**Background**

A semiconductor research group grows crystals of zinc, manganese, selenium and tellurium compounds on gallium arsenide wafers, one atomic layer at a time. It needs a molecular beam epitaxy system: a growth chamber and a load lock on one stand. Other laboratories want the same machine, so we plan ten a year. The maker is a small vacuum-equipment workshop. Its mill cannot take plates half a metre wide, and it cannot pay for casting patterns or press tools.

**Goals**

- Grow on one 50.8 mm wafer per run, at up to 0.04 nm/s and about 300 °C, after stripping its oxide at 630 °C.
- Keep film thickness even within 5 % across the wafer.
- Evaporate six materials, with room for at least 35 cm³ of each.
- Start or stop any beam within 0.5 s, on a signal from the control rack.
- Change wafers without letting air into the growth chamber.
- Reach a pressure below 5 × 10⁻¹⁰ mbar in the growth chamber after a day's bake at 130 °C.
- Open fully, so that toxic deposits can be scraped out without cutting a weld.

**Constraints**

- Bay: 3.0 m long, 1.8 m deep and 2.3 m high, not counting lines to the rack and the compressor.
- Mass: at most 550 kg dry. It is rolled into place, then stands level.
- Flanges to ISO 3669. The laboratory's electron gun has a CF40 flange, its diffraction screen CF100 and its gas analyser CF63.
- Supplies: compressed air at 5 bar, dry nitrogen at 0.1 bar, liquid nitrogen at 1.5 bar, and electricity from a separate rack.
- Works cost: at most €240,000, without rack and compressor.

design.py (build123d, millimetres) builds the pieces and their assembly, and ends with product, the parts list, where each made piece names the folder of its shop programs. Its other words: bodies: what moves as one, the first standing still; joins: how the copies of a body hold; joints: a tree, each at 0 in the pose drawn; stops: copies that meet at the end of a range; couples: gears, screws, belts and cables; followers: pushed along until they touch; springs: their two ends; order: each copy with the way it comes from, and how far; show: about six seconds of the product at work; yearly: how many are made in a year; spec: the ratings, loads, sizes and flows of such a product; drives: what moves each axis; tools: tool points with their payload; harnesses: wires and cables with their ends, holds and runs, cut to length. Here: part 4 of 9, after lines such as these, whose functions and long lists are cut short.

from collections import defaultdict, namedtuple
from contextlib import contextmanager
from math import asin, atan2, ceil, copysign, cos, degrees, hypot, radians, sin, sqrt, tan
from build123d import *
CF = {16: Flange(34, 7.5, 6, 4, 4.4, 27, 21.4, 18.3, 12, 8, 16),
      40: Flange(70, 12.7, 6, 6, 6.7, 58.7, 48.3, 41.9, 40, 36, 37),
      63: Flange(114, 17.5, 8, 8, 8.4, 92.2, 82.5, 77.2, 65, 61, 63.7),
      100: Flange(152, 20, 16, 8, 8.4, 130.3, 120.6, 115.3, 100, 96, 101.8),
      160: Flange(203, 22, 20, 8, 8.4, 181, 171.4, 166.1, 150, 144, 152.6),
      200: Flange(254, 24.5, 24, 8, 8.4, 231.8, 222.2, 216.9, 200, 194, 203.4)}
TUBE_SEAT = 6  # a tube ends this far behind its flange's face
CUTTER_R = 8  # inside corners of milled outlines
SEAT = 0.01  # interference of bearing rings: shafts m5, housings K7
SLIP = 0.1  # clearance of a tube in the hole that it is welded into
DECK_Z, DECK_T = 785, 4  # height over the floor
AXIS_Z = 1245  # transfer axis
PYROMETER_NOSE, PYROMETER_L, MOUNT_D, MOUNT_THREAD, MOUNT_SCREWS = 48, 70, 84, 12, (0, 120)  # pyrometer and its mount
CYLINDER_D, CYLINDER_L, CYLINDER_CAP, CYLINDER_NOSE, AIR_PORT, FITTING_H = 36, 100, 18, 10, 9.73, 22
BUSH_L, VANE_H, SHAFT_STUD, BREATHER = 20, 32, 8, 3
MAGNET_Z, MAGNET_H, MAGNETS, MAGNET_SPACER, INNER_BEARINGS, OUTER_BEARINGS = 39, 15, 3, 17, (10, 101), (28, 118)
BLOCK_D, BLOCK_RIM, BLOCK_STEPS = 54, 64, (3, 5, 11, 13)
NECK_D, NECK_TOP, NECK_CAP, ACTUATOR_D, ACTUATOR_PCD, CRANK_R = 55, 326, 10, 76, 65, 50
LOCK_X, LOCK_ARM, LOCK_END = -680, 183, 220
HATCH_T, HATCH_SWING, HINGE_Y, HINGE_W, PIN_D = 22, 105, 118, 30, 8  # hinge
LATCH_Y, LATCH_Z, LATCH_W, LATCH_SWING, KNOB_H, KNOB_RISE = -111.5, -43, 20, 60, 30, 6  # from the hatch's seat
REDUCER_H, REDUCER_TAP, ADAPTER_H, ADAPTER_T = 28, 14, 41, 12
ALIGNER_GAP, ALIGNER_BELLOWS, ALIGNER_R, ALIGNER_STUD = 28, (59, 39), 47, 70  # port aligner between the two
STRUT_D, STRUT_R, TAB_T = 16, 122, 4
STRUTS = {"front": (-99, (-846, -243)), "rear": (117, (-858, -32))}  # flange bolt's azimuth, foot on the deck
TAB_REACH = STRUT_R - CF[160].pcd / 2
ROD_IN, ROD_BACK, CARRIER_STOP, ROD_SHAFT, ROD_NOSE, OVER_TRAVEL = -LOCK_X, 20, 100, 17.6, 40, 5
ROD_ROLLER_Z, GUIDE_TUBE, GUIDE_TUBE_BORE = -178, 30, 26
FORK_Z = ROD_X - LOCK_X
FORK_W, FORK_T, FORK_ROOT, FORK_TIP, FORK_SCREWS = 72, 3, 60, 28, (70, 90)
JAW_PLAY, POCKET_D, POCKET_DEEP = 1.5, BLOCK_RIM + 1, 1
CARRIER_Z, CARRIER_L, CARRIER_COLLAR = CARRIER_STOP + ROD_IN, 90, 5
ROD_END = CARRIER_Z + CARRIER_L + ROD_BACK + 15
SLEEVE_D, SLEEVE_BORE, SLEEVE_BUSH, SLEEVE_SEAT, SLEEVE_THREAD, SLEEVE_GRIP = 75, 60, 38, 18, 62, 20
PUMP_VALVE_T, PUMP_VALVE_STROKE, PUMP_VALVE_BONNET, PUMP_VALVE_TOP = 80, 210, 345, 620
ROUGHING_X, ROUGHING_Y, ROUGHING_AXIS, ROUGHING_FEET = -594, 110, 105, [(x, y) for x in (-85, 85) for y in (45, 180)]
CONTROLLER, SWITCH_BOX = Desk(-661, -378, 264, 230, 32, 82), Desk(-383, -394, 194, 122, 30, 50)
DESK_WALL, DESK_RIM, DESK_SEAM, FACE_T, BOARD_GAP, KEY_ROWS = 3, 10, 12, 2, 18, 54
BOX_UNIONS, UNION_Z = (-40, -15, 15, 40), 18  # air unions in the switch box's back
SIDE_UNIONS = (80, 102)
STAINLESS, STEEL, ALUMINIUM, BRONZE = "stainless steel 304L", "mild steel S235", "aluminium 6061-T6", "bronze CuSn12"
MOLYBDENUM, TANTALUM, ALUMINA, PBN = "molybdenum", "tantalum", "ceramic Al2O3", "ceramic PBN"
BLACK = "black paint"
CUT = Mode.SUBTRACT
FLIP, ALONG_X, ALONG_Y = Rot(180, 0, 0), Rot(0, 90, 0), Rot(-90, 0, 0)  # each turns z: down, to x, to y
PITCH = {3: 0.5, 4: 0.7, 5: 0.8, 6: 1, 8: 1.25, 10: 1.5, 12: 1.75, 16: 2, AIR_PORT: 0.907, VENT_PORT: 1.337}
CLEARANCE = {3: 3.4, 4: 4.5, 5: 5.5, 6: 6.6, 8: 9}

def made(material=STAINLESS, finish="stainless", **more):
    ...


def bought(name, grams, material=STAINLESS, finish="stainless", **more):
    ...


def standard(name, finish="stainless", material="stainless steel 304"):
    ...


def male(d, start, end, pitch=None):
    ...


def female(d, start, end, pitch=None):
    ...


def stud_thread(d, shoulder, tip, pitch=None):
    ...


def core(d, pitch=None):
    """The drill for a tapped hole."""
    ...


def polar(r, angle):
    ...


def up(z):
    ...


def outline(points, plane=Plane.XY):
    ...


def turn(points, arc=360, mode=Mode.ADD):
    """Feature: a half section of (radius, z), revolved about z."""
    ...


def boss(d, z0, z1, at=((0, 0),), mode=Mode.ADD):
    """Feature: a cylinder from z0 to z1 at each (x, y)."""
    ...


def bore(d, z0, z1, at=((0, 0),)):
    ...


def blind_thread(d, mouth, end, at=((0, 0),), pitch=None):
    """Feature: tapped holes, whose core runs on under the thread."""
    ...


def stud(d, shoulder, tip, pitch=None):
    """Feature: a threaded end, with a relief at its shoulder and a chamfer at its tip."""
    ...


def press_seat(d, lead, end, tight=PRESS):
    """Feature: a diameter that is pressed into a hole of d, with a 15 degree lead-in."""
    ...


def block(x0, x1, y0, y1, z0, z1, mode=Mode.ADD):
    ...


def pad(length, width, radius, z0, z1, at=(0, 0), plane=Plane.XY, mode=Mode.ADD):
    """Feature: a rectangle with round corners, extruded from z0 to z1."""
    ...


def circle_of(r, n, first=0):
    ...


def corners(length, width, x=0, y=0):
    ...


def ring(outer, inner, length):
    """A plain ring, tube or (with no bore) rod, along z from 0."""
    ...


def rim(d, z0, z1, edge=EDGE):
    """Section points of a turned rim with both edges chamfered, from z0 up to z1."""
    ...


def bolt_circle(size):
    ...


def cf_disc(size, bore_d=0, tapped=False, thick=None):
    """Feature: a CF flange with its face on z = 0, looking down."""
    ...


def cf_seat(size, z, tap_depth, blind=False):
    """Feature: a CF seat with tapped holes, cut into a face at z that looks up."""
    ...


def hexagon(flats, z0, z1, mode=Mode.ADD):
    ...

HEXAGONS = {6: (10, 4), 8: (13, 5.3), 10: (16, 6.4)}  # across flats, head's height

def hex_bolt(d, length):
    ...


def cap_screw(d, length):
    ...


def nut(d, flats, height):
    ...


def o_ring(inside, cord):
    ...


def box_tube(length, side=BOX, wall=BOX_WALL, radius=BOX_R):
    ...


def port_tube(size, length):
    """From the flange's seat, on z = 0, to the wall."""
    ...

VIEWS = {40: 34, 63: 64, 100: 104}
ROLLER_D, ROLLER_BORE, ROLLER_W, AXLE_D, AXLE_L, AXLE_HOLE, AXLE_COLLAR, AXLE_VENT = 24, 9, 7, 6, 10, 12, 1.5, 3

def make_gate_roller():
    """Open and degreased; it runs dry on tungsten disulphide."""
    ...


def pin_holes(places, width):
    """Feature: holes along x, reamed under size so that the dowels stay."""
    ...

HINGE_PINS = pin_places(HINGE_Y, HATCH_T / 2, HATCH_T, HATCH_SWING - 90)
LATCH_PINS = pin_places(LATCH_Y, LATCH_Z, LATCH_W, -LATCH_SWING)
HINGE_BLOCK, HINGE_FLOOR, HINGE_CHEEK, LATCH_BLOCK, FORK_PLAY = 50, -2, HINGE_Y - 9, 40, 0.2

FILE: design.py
HINGE_FOOT, HATCH_SENSOR, SENSOR_GAP, SENSOR_L = 2 - CF[160].thick, (0, HINGE_CHEEK), 0.4, 50


@made(threads=[female(8, (*HATCH_SENSOR, HINGE_FOOT), (*HATCH_SENSOR, HINGE_FLOOR), 1)])
def make_hinge_block():
    half, back, slot = HINGE_BLOCK / 2, HINGE_Y + 25, HINGE_W / 2 + FORK_PLAY
    with BuildPart() as part:
        block(-half, half, 90, back, HINGE_FOOT, HINGE_FLOOR)
        block(-half, half, HINGE_CHEEK, back, HINGE_FLOOR, HATCH_T)
        bore(CF[160].od, -CF[160].thick, 0)
        block(-slot, slot, 90, back, HINGE_FLOOR, HATCH_T, CUT)
        pin_holes(HINGE_PINS, HINGE_BLOCK)
        bore(8, HINGE_FOOT, HINGE_FLOOR, [HATCH_SENSOR])
    return part.part


INDUCTIVE = "inductive sensor M8 x 1, flush, 1.5 mm on all metals, PNP 24 V, socket M8"


@bought(INDUCTIVE, 12, "brass", "nickel", threads=[male(8, -35, 0, 1)])
def make_hatch_sensor():
    with BuildPart() as part:
        turn([(0, -SENSOR_L), (4, -SENSOR_L), (4, -40), (3.3, -40), (3.3, -35), (4, -35), (4, 0), (0, 0)])
    return part.part


@bought(INDUCTIVE, 12, "brass", "nickel", threads=[male(8, -35, 0, 1)])
def make_index_sensor():
    """From its pulse the servo turns the holder's open side to the fork."""
    return make_hatch_sensor()


@bought("sensor lock nut M8 x 1", 3, "brass", "nickel", threads=[female(8, 0, 4, 1)])
def make_sensor_nut():
    return nut(8, 13, 4)


@made(finish=BLACK)
def make_latch_block():
    """It bears on the hatch flange's back, so the bolt's pull does not bend the tube's wall."""
    bottom, top = LATCH_Z - 19, -CF[160].thick
    with BuildPart() as part:
        block(-LATCH_BLOCK / 2, LATCH_BLOCK / 2, LATCH_Y - 22, -60, bottom, top)
        bore(CF[160].tube, -LOCK_ARM, 0)
        pad(LATCH_W + 2 * FORK_PLAY, 60, CUTTER_R, bottom, top, (0, LATCH_Y - 13), mode=CUT)
        pin_holes(LATCH_PINS, LATCH_BLOCK)
    return part.part


BOLT_SHOULDER = HATCH_T - LATCH_Z - 4
BOLT_TOP = HATCH_T - LATCH_Z + KNOB_H + KNOB_RISE + 12


@made(finish=BLACK, threads=[stud_thread(10, BOLT_SHOULDER, BOLT_TOP)])
def make_swing_bolt():
    half = LATCH_W / 2
    with BuildPart() as part:
        block(-half, half, -half, half, 0, BOLT_SHOULDER)
        stud(10, BOLT_SHOULDER, BOLT_TOP)
        with Locations(ALONG_X):
            boss(LATCH_W, -half, half)
            bore(PIN_D + 0.1, -half, half)
    return part.part


KNOB_GRIP, KNOB_FLUTES = 18, circle_of(26, 8, 22.5)


@made(ALUMINIUM, BLACK, threads=[female(10, 0, KNOB_H)])
def make_latch_knob():
    with BuildPart() as part:
        turn([(5, 0), *rim(46, 0, KNOB_GRIP, 1.5), (10, KNOB_GRIP), (10, KNOB_H), (5, KNOB_H)])
        bore(10, 0, KNOB_GRIP, KNOB_FLUTES)
    return part.part


@standard("ISO2338 8x50")
def make_hinge_pin():
    return ring(PIN_D, 0, HINGE_BLOCK)


@standard("ISO2338 8x40")
def make_latch_pin():
    return ring(PIN_D, 0, LATCH_BLOCK)


ALIGNER_STUDS, GUIDE_TUBE_SEAT = circle_of(ALIGNER_R, 3), 8
RAIL_SCREWS = ((0, 48), (0, 23.8))  # of the cable rail, in the adapter and in the rod's stop
BALL_R, CONE_D, CONE_ANGLE = 11, 13, 118  # face of a nut DIN 6330 B M8, and its seat
CONE_DEEP, BALL_Z = CONE_D / 2 / tan(radians(CONE_ANGLE / 2)), sqrt(BALL_R ** 2 - 4 ** 2)
BALL_SUNK = BALL_Z + CONE_DEEP - BALL_R / sin(radians(CONE_ANGLE / 2))


@made()
def make_reducer_flange():
    with BuildPart() as part:
        cf_disc(160)
        boss(CF[63].od, CF[160].thick, REDUCER_H)
        blind_thread(8, REDUCER_H, REDUCER_H - REDUCER_TAP, ALIGNER_STUDS)
        bore(ALIGNER_BELLOWS[1], 0, REDUCER_H)
    return part.part


@made("stainless steel 316L")
def make_aligner_bellows():
    return ring(*ALIGNER_BELLOWS, ALIGNER_GAP)


@standard(f"ROD M8x{ALIGNER_STUD}")
def make_aligner_stud():
    with BuildPart() as part:
        boss(8, -ALIGNER_STUD, 0)
    return part.part


@bought("hexagon nut with ball face DIN 6330 B M8", 9, "stainless steel 316", threads=[female(8, 0, 12)])
def make_aligner_nut():
    with BuildPart() as part:
        add(nut(8, HEXAGONS[8][0], 12))
        with Locations(up(BALL_Z)):
            Sphere(BALL_R, mode=Mode.INTERSECT)
    return part.part


@made()
def make_rod_adapter():
    """The aligner's moving flange, locked between the nuts of three studs. It tilts 1.5 degrees, which moves the fork 25 any way
    at the stage, and shifts 3 along the rod. It is set with a dummy block on the fork, which takes out the rod's droop of 2."""
    back = ADAPTER_H - CF[40].thick
    with BuildPart() as part:
        turn([(0, 0), *rim(CF[63].od, 0, ADAPTER_T), (22, ADAPTER_T), (22, back), *rim(CF[40].od, back, ADAPTER_H), (0, ADAPTER_H)])
        cf_seat(40, ADAPTER_H, CF[40].thick)
        bore(GUIDE_TUBE + SLIP, 0, ADAPTER_H)
        bore(CF[40].bore, GUIDE_TUBE_SEAT, ADAPTER_H)
        with Locations(*[Pos(x, y) * side for x, y in ALIGNER_STUDS for side in (FLIP, up(ADAPTER_T))]):
            CounterSinkHole(CLEARANCE[8] / 2, CONE_D / 2, ADAPTER_T, CONE_ANGLE)
        bore(4, 0, ADAPTER_T, [RAIL_SCREWS[0]])
    return part.part


STRUT_TOP_Z = AXIS_Z - LOCK_ARM + CF[160].thick


def strut_line(which):
    """A strut's foot, heading, lean and length."""
    angle, (x, y) = STRUTS[which]
    foot = Vector(x, y, DECK_Z + TAB_T)
    run = Vector(LOCK_X, 0, STRUT_TOP_Z) + Vector(*polar(STRUT_R, angle)) - foot
    return foot, degrees(atan2(run.Y, run.X)), degrees(atan2(hypot(run.X, run.Y), run.Z)), run.length


def strut(which):
    _, _, lean, length = strut_line(which)
    rise = STRUT_D * tan(radians(lean))
    with BuildPart() as part:
        boss(STRUT_D, -STRUT_D, length + STRUT_D)
        extrude(outline([(-STRUT_D, -rise), (STRUT_D, rise), (STRUT_D, length + rise), (-STRUT_D, length - rise)], Plane.XZ),
                STRUT_D, both=True, mode=Mode.INTERSECT)
    return part.part


@made()
def make_front_strut():
    return strut("front")


@made()
def make_rear_strut():
    return strut("rear")


@made()
def make_strut_tab():
    with BuildPart() as part:
        pad(TAB_REACH + 26, 26, 4, 0, TAB_T, (TAB_REACH / 2 - 2, 0))
        bore(8.5, 0, TAB_T, [(TAB_REACH, 0)])
    return part.part


# ---------------------------------------------------------------- transfer rod
SHAFT_R, NOSE_TAP, STOP_W = 2.5, 10, 14
GUIDE_W, GUIDE_H, GUIDE_TOP, GUIDE_CORNER, GUIDE_ROOM = 38, 50, 21, 2, 25
GUIDE_FRONT, GUIDE_LAND, GUIDE_SEAT, GUIDE_BACK, GUIDE_SCREW_Z = -16, -8, 15, 31, 23  # from the roller
ROD_ROLLER = Pos(-(ROD_SHAFT + ROLLER_D) / 2, -ROLLER_W / 2 - AXLE_COLLAR, 0) * ALONG_Y
SHAFT_STOCK = (18, 2, 4)  # side, wall, corner
NOSE_VENT, RING_FLUTES = (-5, 0), circle_of(CF[40].bore / 2, 4, 45)
SHAFT_Z, FORK_SEAT, FORK_HOLES = FORK_Z + FORK_ROOT + ROD_NOSE, ROD_SHAFT / 2, [(-x, 0) for x in FORK_SCREWS]
SLEEVE_L = 2 * SLEEVE_BUSH + MAGNETS * MAGNET_H
BUFFER_L = CARRIER_STOP + CARRIER_COLLAR + MAGNET_H - SLEEVE_SEAT - OVER_TRAVEL  # the sleeve runs on, and its magnets press the carrier on its stop
BUFFER_NOSE, SLEEVE_TAP, SLEEVE_PINS, SLEEVE_PIN_DEEP = BUFFER_L - SLEEVE_BUSH, SLEEVE_GRIP + 2, circle_of(25, 2), 6


@made()
def make_rod_flange():
    """Unbolted, it slides off backward with its tube, and leaves the carrier bare."""
    with BuildPart() as part:
        cf_disc(40)
        boss(CF[40].tube + 4, CF[40].thick, SLEEVE_SEAT)  # the sleeve's buffer lands here
        bore(CF[40].bore, 0, SLEEVE_SEAT)
        bore(CF[40].tube + SLIP, TUBE_SEAT, SLEEVE_SEAT)
    return part.part


@made()
def make_guide_tube():
    """Carries the guide forward into the lock; its rear end stops the carrier."""
    return ring(GUIDE_TUBE, GUIDE_TUBE_BORE, CARRIER_STOP - ROD_ROLLER_Z - GUIDE_SEAT)


@made(BRONZE, "bronze")
def make_rod_guide():
    """Fully in, the shaft lies on its roller with 25 N, and the carrier's rings bear 9 N, 350 behind: the drag is 3 N.
    The short square bore only steers. It is turned on the tube until the fork lies level, and locked."""
    with BuildPart() as part:
        pad(GUIDE_H, GUIDE_W, 4, GUIDE_FRONT, GUIDE_BACK, (GUIDE_TOP - GUIDE_H / 2, 0))
        pad(ROD_SHAFT + 6 * SLIP, ROD_SHAFT + SLIP, GUIDE_CORNER, GUIDE_FRONT, GUIDE_LAND, mode=CUT)
        bore(GUIDE_ROOM, GUIDE_LAND, GUIDE_BACK)
        bore(GUIDE_TUBE + SLIP, GUIDE_SEAT, GUIDE_BACK)
        with Locations(ROD_ROLLER):
            bore(ROLLER_D + 2, 0, GUIDE_W)  # the rod's tube is pumped through it
            boss(ROLLER_BORE + 3, 0, AXLE_COLLAR)
            bore(AXLE_D, -GUIDE_W, AXLE_COLLAR)
        with Locations(up(GUIDE_SCREW_Z) * ALONG_X):
            bore(4, 0, GUIDE_TOP)
    return part.part


@made("stainless steel 17-4PH")
def make_guide_axle():
    """Its head keeps the roller on the guide's boss. It is driven out from behind."""
    with BuildPart() as part:
        press_seat(AXLE_D, -AXLE_L, 0)
        press_seat(ROLLER_BORE, 0, ROLLER_W, SEAT / 2)
        boss(ROLLER_BORE + 3, ROLLER_W, ROLLER_W + AXLE_COLLAR)
    return part.part


@standard("BEARING 609")
def make_rod_roller():
    """Open and degreased; it runs dry on tungsten disulphide."""
    return make_gate_roller()


@made("stainless steel 316L")
def make_rod_tube():
    return port_tube(40, ROD_END - TUBE_SEAT)


@made()
def make_rod_cap():
    inside = CARRIER_Z + CARRIER_L + ROD_BACK - ROD_END
    with BuildPart() as part:
        turn([(0, inside), (17.9, inside), (17.9, 0), *rim(CF[40].tube - 1, 0, 8, 0.3), (0, 8)])  # its weld too lies under the sleeve's way
    return part.part


@made()
def make_rod_shaft():
    """Its four sides are ground, which takes out the tube's tolerance and twist."""
    half = ROD_SHAFT / 2
    with BuildPart() as part:
        add(box_tube(CARRIER_Z - SHAFT_Z, *SHAFT_STOCK))
        block(-half, half, -half, half, 0, CARRIER_Z - SHAFT_Z, Mode.INTERSECT)
    return part.part


@made()
def make_rod_nose():
    with BuildPart() as part:
        pad(ROD_SHAFT, ROD_SHAFT, SHAFT_R, 0, ROD_NOSE)
        with Locations(*[up(z - FORK_ROOT) * ALONG_X for z in FORK_SCREWS]):
            bore(4, ROD_SHAFT / 2 - NOSE_TAP, ROD_SHAFT)
            bore(core(4), -ROD_SHAFT, ROD_SHAFT)
        bore(3, FORK_SCREWS[-1] - FORK_ROOT, ROD_NOSE, [NOSE_VENT])  # vents the shaft
    return part.part


@made(MOLYBDENUM, "steel")
def make_fork():
    """Its pocket centres the block's rim, and reaches past its middle, so that it cannot slide off."""
    floor = FORK_T - POCKET_DEEP
    half, jaw, tip, tail = FORK_W / 2, BLOCK_D / 2 + JAW_PLAY, FORK_TIP, FORK_ROOT + ROD_NOSE
    edge = [(-tail, ROD_SHAFT / 2), (-FORK_ROOT, ROD_SHAFT / 2), (-25, half), (tip, half), (tip, jaw + 3), (tip - 8, jaw), (0, jaw)]
    with BuildPart() as part:
        extrude(outline(edge + [(x, -y) for x, y in edge[::-1]]), FORK_T)
        bore(2 * jaw, 0, FORK_T)
        turn([(0, floor), (POCKET_D / 2, floor), (POCKET_D / 2 + POCKET_DEEP, FORK_T), (0, FORK_T)], mode=CUT)
        bore(CLEARANCE[4], 0, FORK_T, FORK_HOLES)
    return part.part


@made(threads=[stud_thread(16, CARRIER_L - 15, CARRIER_L)])
def make_rod_carrier():
    with BuildPart() as part:
        boss(30, 0, CARRIER_COLLAR)
        boss(SHAFT_STOCK[0] - 2 * SHAFT_STOCK[1] - SLIP, -5, 0)
        boss(16, 0, CARRIER_L - 15)
        stud(16, CARRIER_L - 15, CARRIER_L)
    return part.part


@made("polyimide", "#8a5a20 plastic")
def make_carrier_ring():
    with BuildPart() as part:
        add(ring(CF[40].bore - 0.3, 16.1, MAGNET_H))
        bore(5, 0, MAGNET_H, RING_FLUTES)  # pumping flutes
    return part.part


@bought("samarium-cobalt ring magnet 34 x 16 x 15", 88, "magnet SmCo", "nickel")
def make_carrier_magnet():
    return ring(34, 16.1, MAGNET_H)


@bought("samarium-cobalt ring magnet 60 x 42 x 15", 180, "magnet SmCo", "nickel")
def make_sleeve_magnet():
    return ring(SLEEVE_BORE - 0.1, 42, MAGNET_H)


@made(ALUMINIUM, BLACK, threads=[female(SLEEVE_THREAD, z, z + SLEEVE_TAP, 1.5) for z in (0, SLEEVE_L - SLEEVE_TAP)])
def make_rod_sleeve():
    """Its two screwed bushes clamp the magnets. It comes off the tube for a bake."""
    with BuildPart() as part:
        turn([(SLEEVE_BORE / 2, 0), *rim(SLEEVE_D, 0, SLEEVE_L, 2), (SLEEVE_BORE / 2, SLEEVE_L)])
        blind_thread(SLEEVE_THREAD, 0, SLEEVE_TAP, pitch=1.5)
        blind_thread(SLEEVE_THREAD, SLEEVE_L, SLEEVE_L - SLEEVE_TAP, pitch=1.5)
    return part.part


def screwed_bush(length, thread_z):
    """Feature: a bush that slides on the rod's tube, threaded from thread_z."""
    boss(SLEEVE_BORE - SLIP, 0, length)
    boss(SLEEVE_THREAD, thread_z, thread_z + SLEEVE_GRIP)
    bore(CF[40].tube + 0.3, 0, length)


@made("acetal (POM)", "white plastic", threads=[male(SLEEVE_THREAD, SLEEVE_BUSH - SLEEVE_GRIP, SLEEVE_BUSH, 1.5)])
def make_sleeve_bush():
    with BuildPart() as part:
        screwed_bush(SLEEVE_BUSH, SLEEVE_BUSH - SLEEVE_GRIP)
        bore(4, SLEEVE_BUSH - SLEEVE_PIN_DEEP, SLEEVE_BUSH, SLEEVE_PINS)  # for a pin spanner
    return part.part


@made("acetal (POM)", "white plastic", threads=[male(SLEEVE_THREAD, BUFFER_NOSE, BUFFER_NOSE + SLEEVE_GRIP, 1.5)])
def make_sleeve_buffer():
    with BuildPart() as part:
        screwed_bush(BUFFER_L, BUFFER_NOSE)
    return part.part


@made(ALUMINIUM, "aluminium")
def make_rod_stop():
    with BuildPart() as part:
        turn([(20.1, 0), *rim(NECK_D, 0, STOP_W), (20.1, STOP_W)])
        with Locations(up(STOP_W / 2) * ALONG_X):
            bore(4, 0, 30)
        bore(4, 0, STOP_W, [RAIL_SCREWS[1]])
    return part.part


# ---------------------------------------------------------------- pumps, valves and instruments
def spigot(mouth, d, length, hole=0):
    """Feature: a socket or hose fitting with its hexagon, that ends at mouth."""
    with BuildPart(mode=Mode.PRIVATE) as fitting:
        turn([(0, -length), *rim(d, -length, 0), (0, 0)])
        hexagon(d + 2, -0.9 * d - 5, -0.9 * d)
    with Locations(mouth):
        add(fitting.part)
        if hole:
            bore(hole, -length, 0)


def groove(d, z, width=1, depth=0.6):
    """Feature: a seam, or the gap between two fins, round a cylinder of d."""
    turn([(d / 2 - depth, z), (d / 2, z), (d / 2, z + width), (d / 2 - depth, z + width)], mode=CUT)


PUMP_VALVE = "vacuum gate valve CF200, air cylinder 80, end switches"
PUMP_STEM = up(PUMP_VALVE_T / 2) * Rot(0, -90, 0)  # z up the stem, x away from the chamber
PUMP_PISTON, PUMP_PISTON_T, PUMP_CAP = 80, 15, 25
PUMP_AIR = [PUMP_STEM * Pos(0, -68, z) * Rot(90, 0, 0) for z in (PUMP_VALVE_BONNET + PUMP_CAP / 2, PUMP_VALVE_TOP - PUMP_CAP / 2)]
PUMP_SWITCHES = PUMP_STEM * Pos(54, -32, PUMP_VALVE_BONNET + 80) * Rot(90, 0, 0)


@bought(PUMP_VALVE, 15400, threads=[female(8, (x, y, z0), (x, y, z1)) for x, y in bolt_circle(200) for z0, z1 in ((0, 12), (PUMP_VALVE_T, PUMP_VALVE_T - 12))])
def make_pump_valve_body():
    half, middle, top = CF[200].od / 2, PUMP_VALVE_T / 2, -PUMP_VALVE_BONNET
    with BuildPart() as part:
        cf_disc(200, thick=15, tapped=True)
        boss(2 * half, 12, PUMP_VALVE_T)
        pad(half + 1 - top, 2 * half + 2, 20, middle - 15, middle + 15, ((half + 1 + top) / 2, 0))
        for x in (-160, -215, -270):  # ribs against the air's pressure
            pad(2 * half - 6, PUMP_VALVE_T - 20, 12, x - 4, x + 4, (0, middle), Plane.YZ)
        for x in (top, top + 15):  # bonnet and body flange
            pad(2 * half + 20, PUMP_VALVE_T - 8, 6, x, x + 14, (0, middle), Plane.YZ)
        with Locations(*[PUMP_STEM * Pos(x, y, -top) for span in (130, 185, 240) for x, y in corners(50, span)]):
            add(hex_bolt(8, 25))
        cf_seat(200, PUMP_VALVE_T, 12)
        bore(CF[200].tube, 0, PUMP_VALVE_T)
        block(-PUMP_VALVE_STROKE - 110, 110, -110, 110, middle - 8.1, middle + 8.1, CUT)
        with Locations(PUMP_STEM):
            bore(14.1, 0, -top)
    return part.part


@bought(PUMP_VALVE, 2700, "aluminium", BLACK)
def make_pump_valve_cylinder():
    low, high, rods = PUMP_VALVE_BONNET + PUMP_CAP, PUMP_VALVE_TOP - PUMP_CAP, corners(72, 72)
    with BuildPart() as part:
        for z in (PUMP_VALVE_BONNET, high):
            pad(94, 94, 10, z, z + PUMP_CAP, plane=Plane(PUMP_STEM))
        with Locations(PUMP_STEM):
            boss(PUMP_PISTON + 6, low, high)
            boss(8, low, high, rods)
            boss(14, PUMP_VALVE_TOP, PUMP_VALVE_TOP + 5, rods)
            block(40, 47, -5, 5, low, high)
            for z in (low + 5, high - 35):  # end switches
                block(40, 53, -7, 7, z, z + 30)
            block(40, 66, -14, 14, low + 40, low + 70)
            bore(PUMP_PISTON, low, high)
            bore(14.1, 0, low)
            bore(4, low - PUMP_CAP / 2 - 3, high + PUMP_CAP / 2 + 3, [(0, -30)])
        for mouth in PUMP_AIR:
            spigot(mouth, 12, 38, 3)
        spigot(PUMP_SWITCHES, 12, 20)
    return part.part


@bought(PUMP_VALVE, 3000)
def make_pump_valve_gate():
    piston = PUMP_VALVE_BONNET + PUMP_CAP
    with BuildPart() as part:
        boss(216, PUMP_VALVE_T / 2 - 8, PUMP_VALVE_T / 2 + 8)
        bore(180, PUMP_VALVE_T / 2 - 2, PUMP_VALVE_T)
        with Locations(PUMP_STEM):
            boss(14, 100, piston)
            boss(PUMP_PISTON - 0.1, piston, piston + PUMP_PISTON_T)
    return part.part


CRYOPUMP = "closed-loop helium cryopump, CF200 inlet, 1500 l/s, with piped relief valve and roughing valve"
CRYO_VESSEL, CRYO_L, FIRST_STAGE, SECOND_STAGE, COLD_FINGER, CRYO_VALVE_X = 280, 540, 215, 70, 24, 76
CRYO_OUTLET, CRYO_DIODE = Pos(CRYO_VALVE_X + 45, 0, CRYO_VESSEL + 25) * ALONG_X, Pos(0, -CRYO_VALVE_X, CRYO_VESSEL + 28)
CRYO_RELIEF, CRYO_SOCKET = Pos(-CRYO_VALVE_X, 45, CRYO_VESSEL + 44) * ALONG_Y, Pos(25, 0, CRYO_L + 27)


@bought(CRYOPUMP, 6400)
def make_cryopump_vessel():
    valve, relief = [(CRYO_VALVE_X, 0)], [(-CRYO_VALVE_X, 0)]
    with BuildPart() as part:
        cf_disc(200)
        turn([(0, CF[200].thick), (103, CF[200].thick), *rim(206, 0, CRYO_VESSEL, 3)[2:], (0, CRYO_VESSEL)])
        boss(34, CRYO_VESSEL, CRYO_VESSEL + 45, valve)
        boss(12, CRYO_VESSEL, CRYO_VESSEL + 52, valve + relief)
        boss(36, CRYO_VESSEL + 52, CRYO_VESSEL + 64, valve)  # its hand knob
        boss(26, CRYO_VESSEL + 22, CRYO_VESSEL + 58, relief)
        spigot(CRYO_DIODE, 12, 30)  # socket of the temperature diode
        spigot(CRYO_OUTLET, 16, 45, 8)
        spigot(CRYO_RELIEF, 16, 45, 8)
        bore(16, 0, CRYO_VESSEL + 12, valve)
        bore(8, 0, CRYO_VESSEL + 22, relief)
        bore(200, 0, CRYO_VESSEL - 5)
        bore(50, 0, CRYO_VESSEL)
    return part.part


@bought(CRYOPUMP, 9000, "aluminium and steel", "grey paint")
def make_cryopump_head():
    crank, motor = CRYO_VESSEL + 80, CRYO_VESSEL + 165
    with BuildPart() as part:
        boss(COLD_FINGER, SECOND_STAGE, FIRST_STAGE)
        boss(50, FIRST_STAGE, crank)
        boss(96, CRYO_VESSEL, CRYO_VESSEL + 12)
        pad(116, 116, 16, crank, motor)
        turn([(0, motor), *rim(108, motor, CRYO_L, 4), (0, CRYO_L)])
        for k in range(6):
            groove(108, motor + 14 + 12 * k, 6, 5)
        with Locations(*[Pos(x, y, CRYO_VESSEL + 12) for x, y in circle_of(38, 6, 30)], *[Pos(x, y, motor) for x, y in corners(90, 90)]):
            add(cap_screw(6, 10))
        for y in (-25, 25):  # helium couplings
            spigot(Pos(105, y, crank + 40) * ALONG_X, 24, 50)
        spigot(CRYO_SOCKET, 23, 28)  # motor's socket
    return part.part


@bought(CRYOPUMP, 900, "copper", "nickel")
def make_cryopump_shield():
    with BuildPart() as part:
        turn([(COLD_FINGER / 2 + 2, FIRST_STAGE), (95, FIRST_STAGE), (95, 20), (94, 20), (94, FIRST_STAGE - 2), (COLD_FINGER / 2 + 2, FIRST_STAGE - 2)])
        for r in (88, 66, 44, 22):  # louvres at 80 K
            turn([(r, 23), (r - 16, 39), (r - 17.5, 39), (r - 1.5, 23)])
        block(-94.5, 94.5, -1.5, 1.5, 26, 34)
    return part.part


@bought(CRYOPUMP, 400, "copper", "blackened steel")
def make_cryopump_array():
    r = COLD_FINGER / 2
    with BuildPart() as part:
        boss(COLD_FINGER + 4, SECOND_STAGE - 2, SECOND_STAGE + 100)
        for z in range(SECOND_STAGE, SECOND_STAGE + 100, 22):  # charcoal-coated hoods at 15 K
            turn([(r, z), (42, z), (62, z + 18), (61, z + 18.5), (41.5, z + 1), (r, z + 1)])
        bore(COLD_FINGER, SECOND_STAGE, FIRST_STAGE)
    return part.part


KF_D, KF_TUBE, KF_RECESS, KF_RIM, KF_WEB, KF_CORD, KF_SLOPE = 40, 28, 26.2, 3, 3.9, 5, tan(radians(15))  # KF25 to ISO 2861


def kf_flange(length, hole):
    """A KF25 flange with its face on z = 0, looking down, on a stub of tube."""
    with BuildPart(mode=Mode.PRIVATE) as part:
        turn([(hole / 2, 2.5), (KF_RECESS / 2, 2.5), (KF_RECESS / 2, 0), (KF_D / 2, 0), (KF_D / 2, KF_RIM),
              (KF_TUBE / 2, KF_RIM + KF_SLOPE * (KF_D - KF_TUBE) / 2), (KF_TUBE / 2, length), (hole / 2, length)])
    return part.part


FORELINE_VALVE = "vacuum angle valve KF25, hose port, air cylinder 32 to open, spring to shut"
FORELINE_D, FORELINE_SEAT, FORELINE_NECK, FORELINE_PISTON, FORELINE_L, FORELINE_STROKE = 43, 36, 72, 92, 130, 8
FORELINE_HOSE, FORELINE_AIR = Pos(0, -50, 54) * Rot(90, 0, 0), Pos(-45, 0, FORELINE_NECK + 11) * Rot(0, -90, 0)


@bought(FORELINE_VALVE, 380, "aluminium", "aluminium")
def make_foreline_valve_body():
    low = FORELINE_SEAT - 3
    with BuildPart() as part:
        add(kf_flange(low, 24))
        turn([(0, low), *rim(FORELINE_D, low, FORELINE_L, 2), (0, FORELINE_L)])
        groove(FORELINE_D, FORELINE_NECK)
        spigot(FORELINE_HOSE, 16, 34, 8)
        spigot(FORELINE_AIR, 12, 35, 3)
        bore(24, 0, FORELINE_SEAT)
        bore(38, FORELINE_SEAT, FORELINE_NECK - 3)
        bore(8.1, 0, FORELINE_PISTON)
        bore(4, FORELINE_NECK + 8, FORELINE_PISTON, [(-11, 0)])
        bore(32, FORELINE_PISTON, FORELINE_PISTON + 8 + FORELINE_STROKE)
        bore(24, FORELINE_PISTON, FORELINE_L - 4)  # the spring's room, with its breather
        bore(BREATHER, FORELINE_PISTON, FORELINE_L)
    return part.part


@bought(FORELINE_VALVE, 70)
def make_foreline_valve_poppet():
    with BuildPart() as part:
        boss(30, FORELINE_SEAT, FORELINE_SEAT + 5)
        boss(8, FORELINE_SEAT, FORELINE_PISTON)
        boss(31.9, FORELINE_PISTON, FORELINE_PISTON + 8)
    return part.part


KF_CLAMP, KF_BOLT_X = "two-jaw clamp for KF25 flanges, with swing bolt and wing nut", 35.5


@bought("centering ring KF25, stainless", 7.6)
def make_centering_ring():
    with BuildPart() as part:
        boss(26, -4, 4)
        boss(KF_TUBE, -KF_WEB / 2, KF_WEB / 2)
        bore(24, -4, 4)
    return part.part


@standard(f"ORING {KF_TUBE}x{KF_CORD}", "black rubber", "rubber FKM")
def make_centering_ring_seal():
    return o_ring(KF_TUBE, KF_CORD)


@bought(KF_CLAMP, 26, "aluminium", "aluminium")
def make_flange_clamp_jaw():
    flank, hinge = [(r, KF_WEB / 2 + KF_RIM + KF_SLOPE * (KF_D / 2 - r)) for r in (KF_TUBE / 2, KF_D / 2 + 1)], [(-34, 0)]
    with BuildPart() as part:
        boss(55, -8, 8)
        block(-34, KF_BOLT_X + 6, 0, 9, -8, 8)
        block(-50, 50, -50, 1, -8, 8, CUT)
        bore(12, -8, 0, hinge)
        boss(12, 0, 8, hinge)
        turn(flank + [(r, -z) for r, z in flank[::-1]], mode=CUT)
        bore(32, -8, 8)
        block(KF_BOLT_X - 2.7, KF_BOLT_X + 6, 0, 9, -2.7, 2.7, CUT)
    return part.part


@bought(KF_CLAMP, 14, "zinc steel", "zinc steel")
def make_flange_clamp_bolt():
    with BuildPart() as part:
        with Locations(Pos(KF_BOLT_X, 0, 0) * ALONG_Y):
            boss(5, -25, 13)
            boss(10, 9, 13)
            boss(11, -17, -9)
            block(-1.5, 1.5, -13, 13, -23, -13)
    return part.part


TURBO, TURBO_L, TURBO_FOOT, TURBO_OUTLET = "turbomolecular pump CF160, 685 l/s, interstage port, backing KF25, 48 V motor 420 W with thermal protector", 250, 125, (113, 170)
TURBO_ROWS, TURBO_PLUG = range(22, 101, 26), Pos(30, -98, TURBO_L + 24)
INTERSTAGE = Pos(0, -122, 100) * Rot(90, 0, 0)  # ahead of the drag stage


def vanes(count, hub_r, tip_r, chord, z, slant=35):
    """Feature: a row of slanted blades."""
    with Locations(*[Rot(0, 0, k * 360 / count) * Pos((hub_r + tip_r) / 2, 0, z) * Rot(slant, 0, 0) for k in range(count)]):
        Box(tip_r - hub_r, chord, 1.5)


@bought(TURBO, 5400)
def make_turbo_case():
    with BuildPart() as part:
        cf_disc(160)
        boss(159, CF[160].thick, TURBO_FOOT)
        boss(170, TURBO_FOOT - 10, TURBO_FOOT)
        spigot(INTERSTAGE, 16, 50, 8)
        bore(150, 0, TURBO_FOOT)
        vanes(3, 0, 77, 6, 7, 90)  # spider of the magnetic bearing
        boss(24, 3, 11)
        for z in TURBO_ROWS:  # stator
            vanes(12, 32, 77, 14, z + TURBO_ROWS.step / 2, -35)
    return part.part


@bought(TURBO, 6600, "aluminium", "aluminium")
def make_turbo_foot():
    box = TURBO_FOOT + 12
    with BuildPart() as part:
        turn([(0, TURBO_FOOT), *rim(170, TURBO_FOOT, TURBO_L, 2), (0, TURBO_L)])
        for k in range(5):
            groove(170, TURBO_L - 54 + 10 * k, 5, 12)
        boss(70, TURBO_L, TURBO_L + 5)  # bearing cover
        with Locations(*[Pos(x, y, TURBO_L + 5) for x, y in circle_of(27, 3)]):
            add(cap_screw(5, 5))
        pad(120, 46, 5, box, TURBO_L - 2, (0, -91))  # drive electronics
        for k in range(-4, 5):
            block(12 * k - 3, 12 * k + 3, -114, -109, box, TURBO_L - 12, CUT)
        spigot(TURBO_PLUG, 23, 28)
        with Locations(Pos(TURBO_OUTLET[0], 0, TURBO_OUTLET[1]) * Rot(0, -90, 0)):
            add(kf_flange(35, 16))
            bore(16, 0, 63)
        bore(12, 0, TURBO_OUTLET[1], [(60, 0)])
        bore(20.1, 0, TURBO_L - 40)
    return part.part


@bought(TURBO, 1800, "aluminium", "aluminium")
def make_turbo_rotor():
    with BuildPart() as part:
        boss(60, 13, TURBO_FOOT - 1)
        boss(20, 13, TURBO_L - 40)
        for z in TURBO_ROWS:
            vanes(12, 27, 73, 14, z)
    return part.part


ROUGHING = "two-stage diaphragm vacuum pump, oil-free, 2.3 m3/h, 4 mbar, motor 230 V 250 W with fan and thermal protector"
HEAD_X, HEAD_Y, HEAD_TOP, HEAD_PORTS, ROUGHING_L, FAN_HUB = 109, 62, ROUGHING_AXIS + 46, 18, 235, 44
ROUGHING_SHAFT, ROUGHING_CORD = up(ROUGHING_AXIS) * ALONG_Y, Pos(-104, 170, ROUGHING_AXIS) * Rot(0, -90, 0)
RUBBER_FOOT, HOSE_RISE, LINK_Y = 12, 24, 138
# The right head draws from the turbo pump or from the chamber, never from both, and feeds the left one, which blows into the exhaust.
HEAD_INLETS = [Pos(HEAD_X + HEAD_PORTS, HEAD_Y, HEAD_TOP + level * HOSE_RISE) * Rot(0, 0, angle) * ALONG_X * up(34)
               for level, angle in ((2, 125), (1, 35))]
HEAD_EXHAUST = Pos(-HEAD_X - HEAD_PORTS, HEAD_Y, HEAD_TOP + HOSE_RISE - 8) * ALONG_Y * up(34)
PIRANI_PORT, PIRANI_L = Pos(HEAD_X + HEAD_PORTS, HEAD_Y, HEAD_TOP + 2 * HOSE_RISE + 18), 56
PIRANI_PLUG = Pos(0, 32, PIRANI_L - 12) * ALONG_Y


@bought(ROUGHING, 6500, "aluminium and steel", BLACK)
def make_roughing_pump_case():
    with BuildPart() as part:
        pad(122, 150, 10, -125, 0, (0, ROUGHING_AXIS + 2), Plane.XZ)
        with Locations(ROUGHING_SHAFT):
            boss(104, 125, ROUGHING_L)
            vanes(16, 50, 60, 90, 175, 90)  # motor's fins
            bore(104, 0, 34)
            bore(10.1, 0, 60)
            for d in range(FAN_HUB + 8, 104, 14):  # finger guard
                add(ring(d, d - 4, 2))
            with PolarLocations(39, 4, 45):
                block(-14, 14, -1.5, 1.5, 0, 2)
            with Locations(*corners(96, 120)):
                add(cap_screw(4, 5))
        block(-82, -40, 140, 200, ROUGHING_AXIS - 28, ROUGHING_AXIS + 28)  # terminal box
        spigot(ROUGHING_CORD, 16, 24)
        for y in {y for _, y in ROUGHING_FEET}:
            block(-97, 97, y - 14, y + 14, RUBBER_FOOT, RUBBER_FOOT + 6)
            block(-40, 40, y - 14, y + 14, RUBBER_FOOT, ROUGHING_AXIS - 30)
        with Locations(ROUGHING_SHAFT):
            bore(104, 2, 34)
    return part.part


@bought(ROUGHING, 2800, "aluminium", "#c2ad80 paint")
def make_roughing_pump_heads():
    fins, pitch = 9, 11
    with BuildPart() as part:
        for x in (-HEAD_X, HEAD_X):
            block(x - 48, x + 48, HEAD_Y - 38, HEAD_Y + 38, HEAD_TOP - 94, HEAD_TOP)
            for k in range(fins):
                pad(96, 104, 8, HEAD_TOP - k * pitch - 6, HEAD_TOP - k * pitch, (x, HEAD_Y))
            for port in (x - HEAD_PORTS, x + HEAD_PORTS):  # ribs over the gas ways
                pad(14, 106, 6, HEAD_TOP - 5 * pitch - 6, HEAD_TOP, (port, HEAD_Y))
    return part.part

@bought(ROUGHING, 120, "PA6-GF30", "black plastic", threads=[female(AIR_PORT, tuple(PIRANI_PORT.position), tuple((PIRANI_PORT * up(-9)).position))])
def make_roughing_pump_fittings():
    outlet, inlet = [[(side * (HEAD_X + HEAD_PORTS), HEAD_Y)] for side in (-1, 1)]
    elbows = [(side * (HEAD_X - HEAD_PORTS), HEAD_Y) for side in (-1, 1)]
    with BuildLine(Plane.XY.offset(HEAD_TOP + HOSE_RISE)) as link:
        FilletPolyline(elbows[0], *[(x, LINK_Y) for x, _ in elbows], elbows[1], radius=20)
    path = link.wire()
    with BuildPart() as part:
        boss(14, HEAD_TOP, HEAD_TOP + 5, outlet)
        boss(22, HEAD_TOP + 5, HEAD_TOP + 28, outlet)
        spigot(HEAD_EXHAUST, 16, 32, 8)
        bore(10, HEAD_TOP, HEAD_TOP + 24, outlet)
        boss(24, HEAD_TOP, PIRANI_PORT.position.Z, inlet)
        for post, pipe, mode in ((24, 12, Mode.ADD), (14, 8, CUT)):
            boss(post, HEAD_TOP, HEAD_TOP + 2 * HOSE_RISE + post / 2, inlet, mode)
            boss(post, HEAD_TOP, HEAD_TOP + HOSE_RISE + post / 2, elbows, mode)
            with BuildSketch(Plane(path @ 0, z_dir=path % 0)):
                Circle(pipe / 2)
            sweep(path=path, mode=mode)
        for mouth in HEAD_INLETS:
            spigot(mouth, 16, 30, 8)
        bore(14, HEAD_TOP, HEAD_TOP + 2 * HOSE_RISE + 9, inlet)
        bore(AIR_PORT, HEAD_TOP, PIRANI_PORT.position.Z, inlet)
    return part.part


@bought("vacuum gauge G1/8, Pirani, 24 V 1 W", 80, "aluminium and plastics", "dark grey paint", threads=[male(AIR_PORT, -8, 0)])
def make_foreline_gauge():
    with BuildPart() as part:
        hexagon(17, 0, 10)
        turn([(0, 10), *rim(30, 10, PIRANI_L, 1.5), (0, PIRANI_L)])
        boss(AIR_PORT, -8, 0)
        bore(5, -8, 30)
        spigot(PIRANI_PLUG, 12, 20)
    return part.part


@bought(ROUGHING, 20, "rubber NBR", "black rubber")
def make_roughing_pump_feet():
    with BuildPart() as part:
        boss(20, 0, RUBBER_FOOT, ROUGHING_FEET)
    return part.part


@bought(ROUGHING, 60, "PA6", "black plastic")
def make_roughing_pump_fan():
    with BuildPart() as part:
        with Locations(ROUGHING_SHAFT):
            boss(FAN_HUB + 4, 8, 30)
            vanes(7, 20, 48, 22, 19)
            bore(FAN_HUB, 8, 30)
    return part.part


@bought(ROUGHING, 340, "steel", "steel")
def make_roughing_pump_shaft():
    with BuildPart() as part:
        with Locations(ROUGHING_SHAFT):
            boss(FAN_HUB, 3, 30)
            boss(10, 30, 60)
    return part.part


ANGLE_VALVE = "all-metal angle valve CF40, hose port tapped M8, air cylinder 70 to open, spring to shut"
ANGLE_ARM, ANGLE_SEAT, ANGLE_NECK, ANGLE_PISTON, ANGLE_L, ANGLE_STROKE, ANGLE_INLET = 63, 49, 100, 118, 185, 14, 8
ANGLE_HOSE, ANGLE_AIR = Pos(0, ANGLE_ARM, ANGLE_ARM) * ALONG_Y, Pos(0, ANGLE_ARM, ANGLE_NECK + 11) * ALONG_Y


@bought(ANGLE_VALVE, 770, threads=[female(ANGLE_INLET, tuple(ANGLE_HOSE.position), tuple((ANGLE_HOSE * up(-14)).position))])
def make_angle_valve_body():
    with BuildPart() as part:
        cf_disc(40)
        boss(41, CF[40].thick, ANGLE_SEAT)
        turn([(0, ANGLE_SEAT - 4), *rim(59, ANGLE_SEAT - 4, ANGLE_NECK, 2), (0, ANGLE_NECK)])
        spigot(ANGLE_HOSE, 16, ANGLE_ARM, ANGLE_INLET)
        bore(35, 0, ANGLE_SEAT)
        bore(52, ANGLE_SEAT, ANGLE_NECK - 12)
        bore(10.1, 0, ANGLE_NECK)
    return part.part


@bought(ANGLE_VALVE, 600, "aluminium", BLACK)
def make_angle_valve_head():
    with BuildPart() as part:
        turn([(0, ANGLE_NECK), *rim(84, ANGLE_NECK, ANGLE_L, 3), (0, ANGLE_L)])
        groove(84, ANGLE_L - 16)
        with Locations(*[Pos(x, y, ANGLE_L) for x, y in circle_of(32, 4, 45)]):
            add(cap_screw(4, 5))
        spigot(ANGLE_AIR, 12, 36, 3)
        bore(4, ANGLE_NECK + 8, ANGLE_PISTON, [(0, 28)])
        bore(10.1, ANGLE_NECK, ANGLE_PISTON)
        bore(70, ANGLE_PISTON, ANGLE_PISTON + 10 + ANGLE_STROKE)
        bore(50, ANGLE_PISTON, ANGLE_L - 8)  # the spring's room, with its breather
        bore(BREATHER, ANGLE_PISTON, ANGLE_L)
    return part.part


@bought(ANGLE_VALVE, 200)
def make_angle_valve_poppet():
    with BuildPart() as part:
        boss(40, ANGLE_SEAT, ANGLE_SEAT + 6)
        boss(10, ANGLE_SEAT, ANGLE_PISTON)
        boss(69.9, ANGLE_PISTON, ANGLE_PISTON + 10)
    return part.part


JET_D, JET_LAND, JET_L, JET_BRIM, JET_MOUTH, JET_FLATS, JET_TIP = 1, 2, 11, 3, 4, 9, 15


@made("stainless steel 303", threads=[stud_thread(ANGLE_INLET, 0, -JET_L)])
def make_vent_jet():
    """Screwed into the inlet of the lock's vent valve. It lets the lock's 18 l rise by 9.4 mbar a second; the spinning turbo pump bears 15."""
    with BuildPart() as part:
        stud(ANGLE_INLET, 0, -JET_L)
        boss(ANGLE_INLET + 3, 0, JET_BRIM)
        block(-ANGLE_INLET, ANGLE_INLET, -JET_FLATS / 2, JET_FLATS / 2, -JET_L, JET_BRIM, Mode.INTERSECT)
        turn([(0, JET_BRIM), (3.4, JET_BRIM), (3.4, JET_TIP - 4), (2.8, JET_TIP), (0, JET_TIP)])  # nipple for a hose of 6 bore
        bore(JET_MOUTH, JET_LAND - JET_L, JET_TIP)
        bore(JET_D, -JET_L, 0)
    return part.part


GAS_VALVE = "all-metal angle valve CF16, hose port, bellows-sealed screw stem with hexagon 8"
GAS_ARM, GAS_SEAT, GAS_BONNET, GAS_L, GAS_STROKE, GAS_BODY = 38, 31, 50, 62, 5, 28  # inside
GAS_HOSE, GAS_OPEN = Pos(0, -GAS_ARM, GAS_ARM) * Rot(90, 0, 0), 360 * GAS_STROKE / PITCH[8]


@bought(GAS_VALVE, 210, threads=[female(8, GAS_BONNET, GAS_L)])
def make_gas_valve_body():
    """Vents the growth chamber with dry nitrogen. It takes a spanner, so neither a knock nor the rack can open it."""
    with BuildPart() as part:
        cf_disc(16)
        boss(18, CF[16].thick, GAS_SEAT)
        turn([(0, GAS_SEAT - 2), *rim(GAS_BODY, GAS_SEAT - 2, GAS_L), (0, GAS_L)])
        groove(GAS_BODY, GAS_BONNET)
        spigot(GAS_HOSE, 12, GAS_ARM, 4)
        bore(14, 0, GAS_SEAT)
        bore(23, GAS_SEAT, GAS_SEAT + 4 + GAS_STROKE)
        bore(8.1, 0, GAS_BONNET)
        bore(8, 0, GAS_L)
    return part.part


@bought(GAS_VALVE, 22, threads=[male(8, GAS_BONNET - GAS_STROKE - 2, GAS_L + 2)])
def make_gas_valve_stem():
    with BuildPart() as part:
        boss(17, GAS_SEAT, GAS_SEAT + 4)
        boss(8, GAS_SEAT, GAS_L + 2)
        hexagon(8, GAS_L + 2, GAS_L + 10)
    return part.part


@bought("burst disc CF40, opens at 0.7 bar over the air, with diffuser", 380)
def make_burst_disc():
    foil, top = 34, 114
    with BuildPart() as part:
        cf_disc(40)
        turn([(0, CF[40].thick), (9.5, CF[40].thick), (9.5, foil), *rim(28, foil, top, 1.5), (0, top)])
        bore(16, 0, foil + 4)
        bore(24, foil + 4.5, top - 2)
        with Locations(up(top - 12) * ALONG_X, up(top - 12) * ALONG_Y):
            bore(8, -14, 14)
    return part.part


def gauge_tube(d, length, size=40):
    """Feature: a closed tube on a CF flange."""
    cf_disc(size)
    boss(d, CF[size].thick, length)
    bore(d - 5, 0, length - 2)


ION_GAUGE, ION_NECK, ION_L = "vacuum gauge CF40, hot ion and Pirani, 24 V 16 W", 58, 160
ION_PLUG = Pos(54, 0, ION_L - 20) * ALONG_X


@bought(ION_GAUGE, 313)
def make_ion_gauge_tube():
    with BuildPart() as part:
        gauge_tube(40, ION_NECK)
        boss(1.5, 8, ION_NECK - 1, [(0, 0), *circle_of(14, 2, 90), *circle_of(10, 2)])  # collector, filament, Pirani wire and grid posts
        with Locations(*[up(z) for z in range(10, 50, 8)]):
            add(ring(21, 19, 1))
    return part.part


def instrument_head(side, z0, z1, plug):
    """A square case for electronics, between two end plates."""
    with BuildPart() as part:
        pad(side - 2, side - 2, 3, z0, z1)
        pad(side, side, 4, z0 + 5, z1 - 5)
        for z in range(z0 + 15, z0 + 50, 8):  # cooling slots
            for y in (-side / 2, side / 2 - 2):
                block(-0.3 * side, 0.3 * side, y, y + 2, z, z + 3, CUT)
        spigot(plug, 12, 26)
    return part.part


@bought(ION_GAUGE, 250, "aluminium and plastics", "dark grey paint")
def make_ion_gauge_head():
    return instrument_head(60, ION_NECK, ION_L, ION_PLUG)


ANALYSER, ANALYSER_NECK, ANALYSER_L, IONISER_Z = "quadrupole residual gas analyser CF63, 100 amu, 24 V 30 W", 125, 215, -48  # its head
ANALYSER_PLUG = Pos(64, 0, ANALYSER_L - 20) * ALONG_X


@bought(ANALYSER, 1520)
def make_gas_analyser_tube():
    entry = IONISER_Z + 26
    with BuildPart() as part:
        gauge_tube(38, ANALYSER_NECK, 63)
        boss(6, entry, ANALYSER_NECK - 1, circle_of(5.6, 4))  # the mass filter's rods, in two collars
        with Locations(up(entry + 12), up(ANALYSER_NECK - 25)):
            add(ring(24, 15, 5))
        boss(24, entry - 1, entry)  # focus plate, posts and anode cage of the ioniser
        bore(3, entry - 1, entry)
        boss(1.5, IONISER_Z, entry, circle_of(10, 2))
        with Locations(*[up(z) for z in range(IONISER_Z, entry - 4, 8)]):
            add(ring(21, 19, 1))
    return part.part


@bought(ANALYSER, 650, "aluminium and plastics", "aluminium")
def make_gas_analyser_head():
    return instrument_head(80, ANALYSER_NECK, ANALYSER_L, ANALYSER_PLUG)


MOUNT_FLOOR, MOUNT_SCREW_Z = CF[40].thick + HEXAGONS[6][1], CF[40].thick / 2
MOUNT_H = MOUNT_FLOOR + MOUNT_THREAD
PYROMETER_PLUG = Pos(0, -48, PYROMETER_L - 14) * Rot(90, 0, 0)


@made(ALUMINIUM, "aluminium", threads=[female(PYROMETER_NOSE, MOUNT_FLOOR, MOUNT_H, 1.5)])
def make_pyrometer_mount():
    """Centred on the window's rim and seated on its bolt heads, it aims the pyrometer at the wafer and shuts the room's light out."""
    with BuildPart() as part:
        turn([(0, 0), *rim(MOUNT_D, 0, MOUNT_H), (0, MOUNT_H)])
        bore(CF[40].od + 2 * SLIP, 0, MOUNT_FLOOR)
        bore(PYROMETER_NOSE, 0, MOUNT_H)
        with Locations(*[Rot(0, 0, a) * up(MOUNT_SCREW_Z) * ALONG_X for a in MOUNT_SCREWS]):
            bore(4, 0, MOUNT_D)
    return part.part


@bought("infrared pyrometer for GaAs, 940 nm, nose M48 x 1.5, 24 V 2 W", 380, "aluminium", "aluminium",
        threads=[male(PYROMETER_NOSE, 2 - MOUNT_THREAD, 0, 1.5)])
def make_pyrometer():
    with BuildPart() as part:
        turn([(0, 0), *rim(55, 0, PYROMETER_L, 1.5), (0, PYROMETER_L)])
        groove(55, PYROMETER_L - 28)
        boss(PYROMETER_NOSE, 2 - MOUNT_THREAD, 0)
        bore(VIEWS[40], -MOUNT_THREAD, -2)  # the lens lies back in its hood
        spigot(PYROMETER_PLUG, 12, 24)
    return part.part


LOCK_GAUGE_L = 70
LOCK_GAUGE_PLUG = up(LOCK_GAUGE_L + 18)


@bought("cold cathode and Pirani gauge tube CF40", 330, threads=[male(36, 20, 60, 1.5)])
def make_lock_gauge_tube():
    with BuildPart() as part:
        gauge_tube(36, 60)
        boss(2, 18, 59, [(0, 0), (11, 0)])  # anode and Pirani wire
    return part.part


@bought("cold cathode and Pirani gauge head with magnet, 24 V 2 W", 450, "aluminium", BLACK, threads=[female(36, 20, 60, 1.5)])
def make_lock_gauge_head():
    with BuildPart() as part:
        turn([(18, 20), *rim(70, 20, LOCK_GAUGE_L, 2), (0, LOCK_GAUGE_L), (0, 60), (18, 60)])
        spigot(LOCK_GAUGE_PLUG, 12, 20)
    return part.part


GUN, GUN_NECK, GUN_COILS, GUN_CAP, GUN_L = "RHEED electron gun CF40, 15 kV, with deflection coils", 70, 190, 360, 490
GUN_PLUG, COIL_PLUG = Pos(80, 0, GUN_L - 40) * ALONG_X, Pos(60, 0, GUN_COILS - 40) * ALONG_X


@bought(GUN, 2200)
def make_electron_gun_column():
    joint_z = GUN_CAP - 50
    with BuildPart() as part:
        gauge_tube(38, GUN_NECK)
        turn([(0, GUN_NECK), *rim(76, GUN_NECK, GUN_COILS, 3), (20, GUN_COILS), (20, joint_z - 12), *rim(70, joint_z - 12, joint_z),
              *rim(70, joint_z, joint_z + 12)[1:], (20, joint_z + 12), (20, GUN_CAP), (0, GUN_CAP)])
        groove(76, (GUN_NECK + GUN_COILS) / 2)
        spigot(COIL_PLUG, 17, 26)
        with Locations(*[Rot(0, 0, 45 + 90 * k) * Pos(37.5, 0, GUN_COILS - 20) * ALONG_X for k in range(4)]):  # centre the focus coil
            add(cap_screw(4, 5))
        bore(10, 0, GUN_COILS + 5)
        bore(35, GUN_COILS + 5, GUN_CAP - 3)
        turn([(0, joint_z - 40), (8, joint_z - 30), (8, GUN_CAP), (0, GUN_CAP)])  # cathode
    return part.part


@bought(GUN, 1100, "aluminium", "dark grey paint")
def make_electron_gun_cap():
    with BuildPart() as part:
        turn([(0, GUN_CAP), *rim(104, GUN_CAP, GUN_L, 6), (0, GUN_L)])
        groove(104, GUN_L - 16)
        with Locations(*[Pos(x, y, GUN_L) for x, y in circle_of(38, 4, 45)]):
            add(cap_screw(4, 5))
        spigot(GUN_PLUG, 20, 32)
    return part.part


# ---------------------------------------------------------------- control boxes
def slope(desk):
    """The middle of a desk case's sloping top, and that top's length."""
    rise = desk.back - desk.front
    return Pos(0, desk.depth / 2, desk.front + rise / 2) * Rot(degrees(atan2(rise, desk.depth)), 0, 0), hypot(rise, desk.depth)


def face_size(desk):
    return desk.width - 2 * DESK_RIM, round(slope(desk)[1]) - 2 * DESK_RIM


def face_screws(desk):
    return corners(*[size - 10 for size in face_size(desk)])


def face_threads(desk):
    return [female(3, *[tuple((slope(desk)[0] * Pos(x, y, z)).position) for z in (-FACE_T, -FACE_T - 5)]) for x, y in face_screws(desk)]


def desk_case(desk):
    """Feature: a hollow sloping case with a rebate for its face panel."""
    wall, top, (length, width), plane = DESK_WALL, 8, face_size(desk), Plane(slope(desk)[0])
    shell = extrude(outline([(0, 0), (desk.depth, 0), (desk.depth, desk.back), (0, desk.front)], Plane.YZ.offset(-desk.width / 2)), desk.width)
    fillet(shell.edges(), 4)
    block(-desk.width, desk.width, 0, desk.depth, DESK_SEAM - 1, DESK_SEAM, CUT)
    pad(desk.width - 1.6, desk.depth - 1.6, 3.2, DESK_SEAM - 1, DESK_SEAM, (0, desk.depth / 2))  # seam of its two halves
    extrude(outline([(wall, wall), (desk.depth - wall, wall), (desk.depth - wall, desk.back - top), (wall, desk.front - top)], Plane.YZ),
            desk.width / 2 - wall, both=True, mode=CUT)
    pad(length + 0.6, width + 0.6, 3, -FACE_T, 1, plane=plane, mode=CUT)
    pad(length - 16, width - 16, 6, -top - 4, 1, plane=plane, mode=CUT)
    with Locations(slope(desk)[0]):
        bore(3, -top - 4, 0, face_screws(desk))


def face_panel(desk, hole, places):
    """Feature: a face panel, its top on z = 0."""
    pad(*face_size(desk), 3, -FACE_T, 0)
    bore(3.4, -FACE_T, 0, face_screws(desk))
    bore(hole, -FACE_T, 0, places)


def back_wall(desk, x, z=UNION_Z):
    return Pos(x, desk.depth, z) * ALONG_Y


CONTROLLER_GLANDS = [back_wall(CONTROLLER, x, 30) for x in (-25, 0, 106)]
SWITCH_GLANDS = [back_wall(SWITCH_BOX, -82)]
UNIONS = [*[back_wall(SWITCH_BOX, x) for x in (-61, *BOX_UNIONS)], *[Pos(SWITCH_BOX.width / 2, y, UNION_Z) * ALONG_X for y in SIDE_UNIONS]]
BOX_ISLAND, UNION_TAIL, COLLET = Pos(6, 35, DESK_WALL + 4), 8, 2
ISLAND_FEED, ISLAND_SOCKET = Pos(-28 - COLLET, 9, 9.5) * Rot(0, -90, 0), Pos(-33, -9, 16.5) * Rot(0, -90, 0)
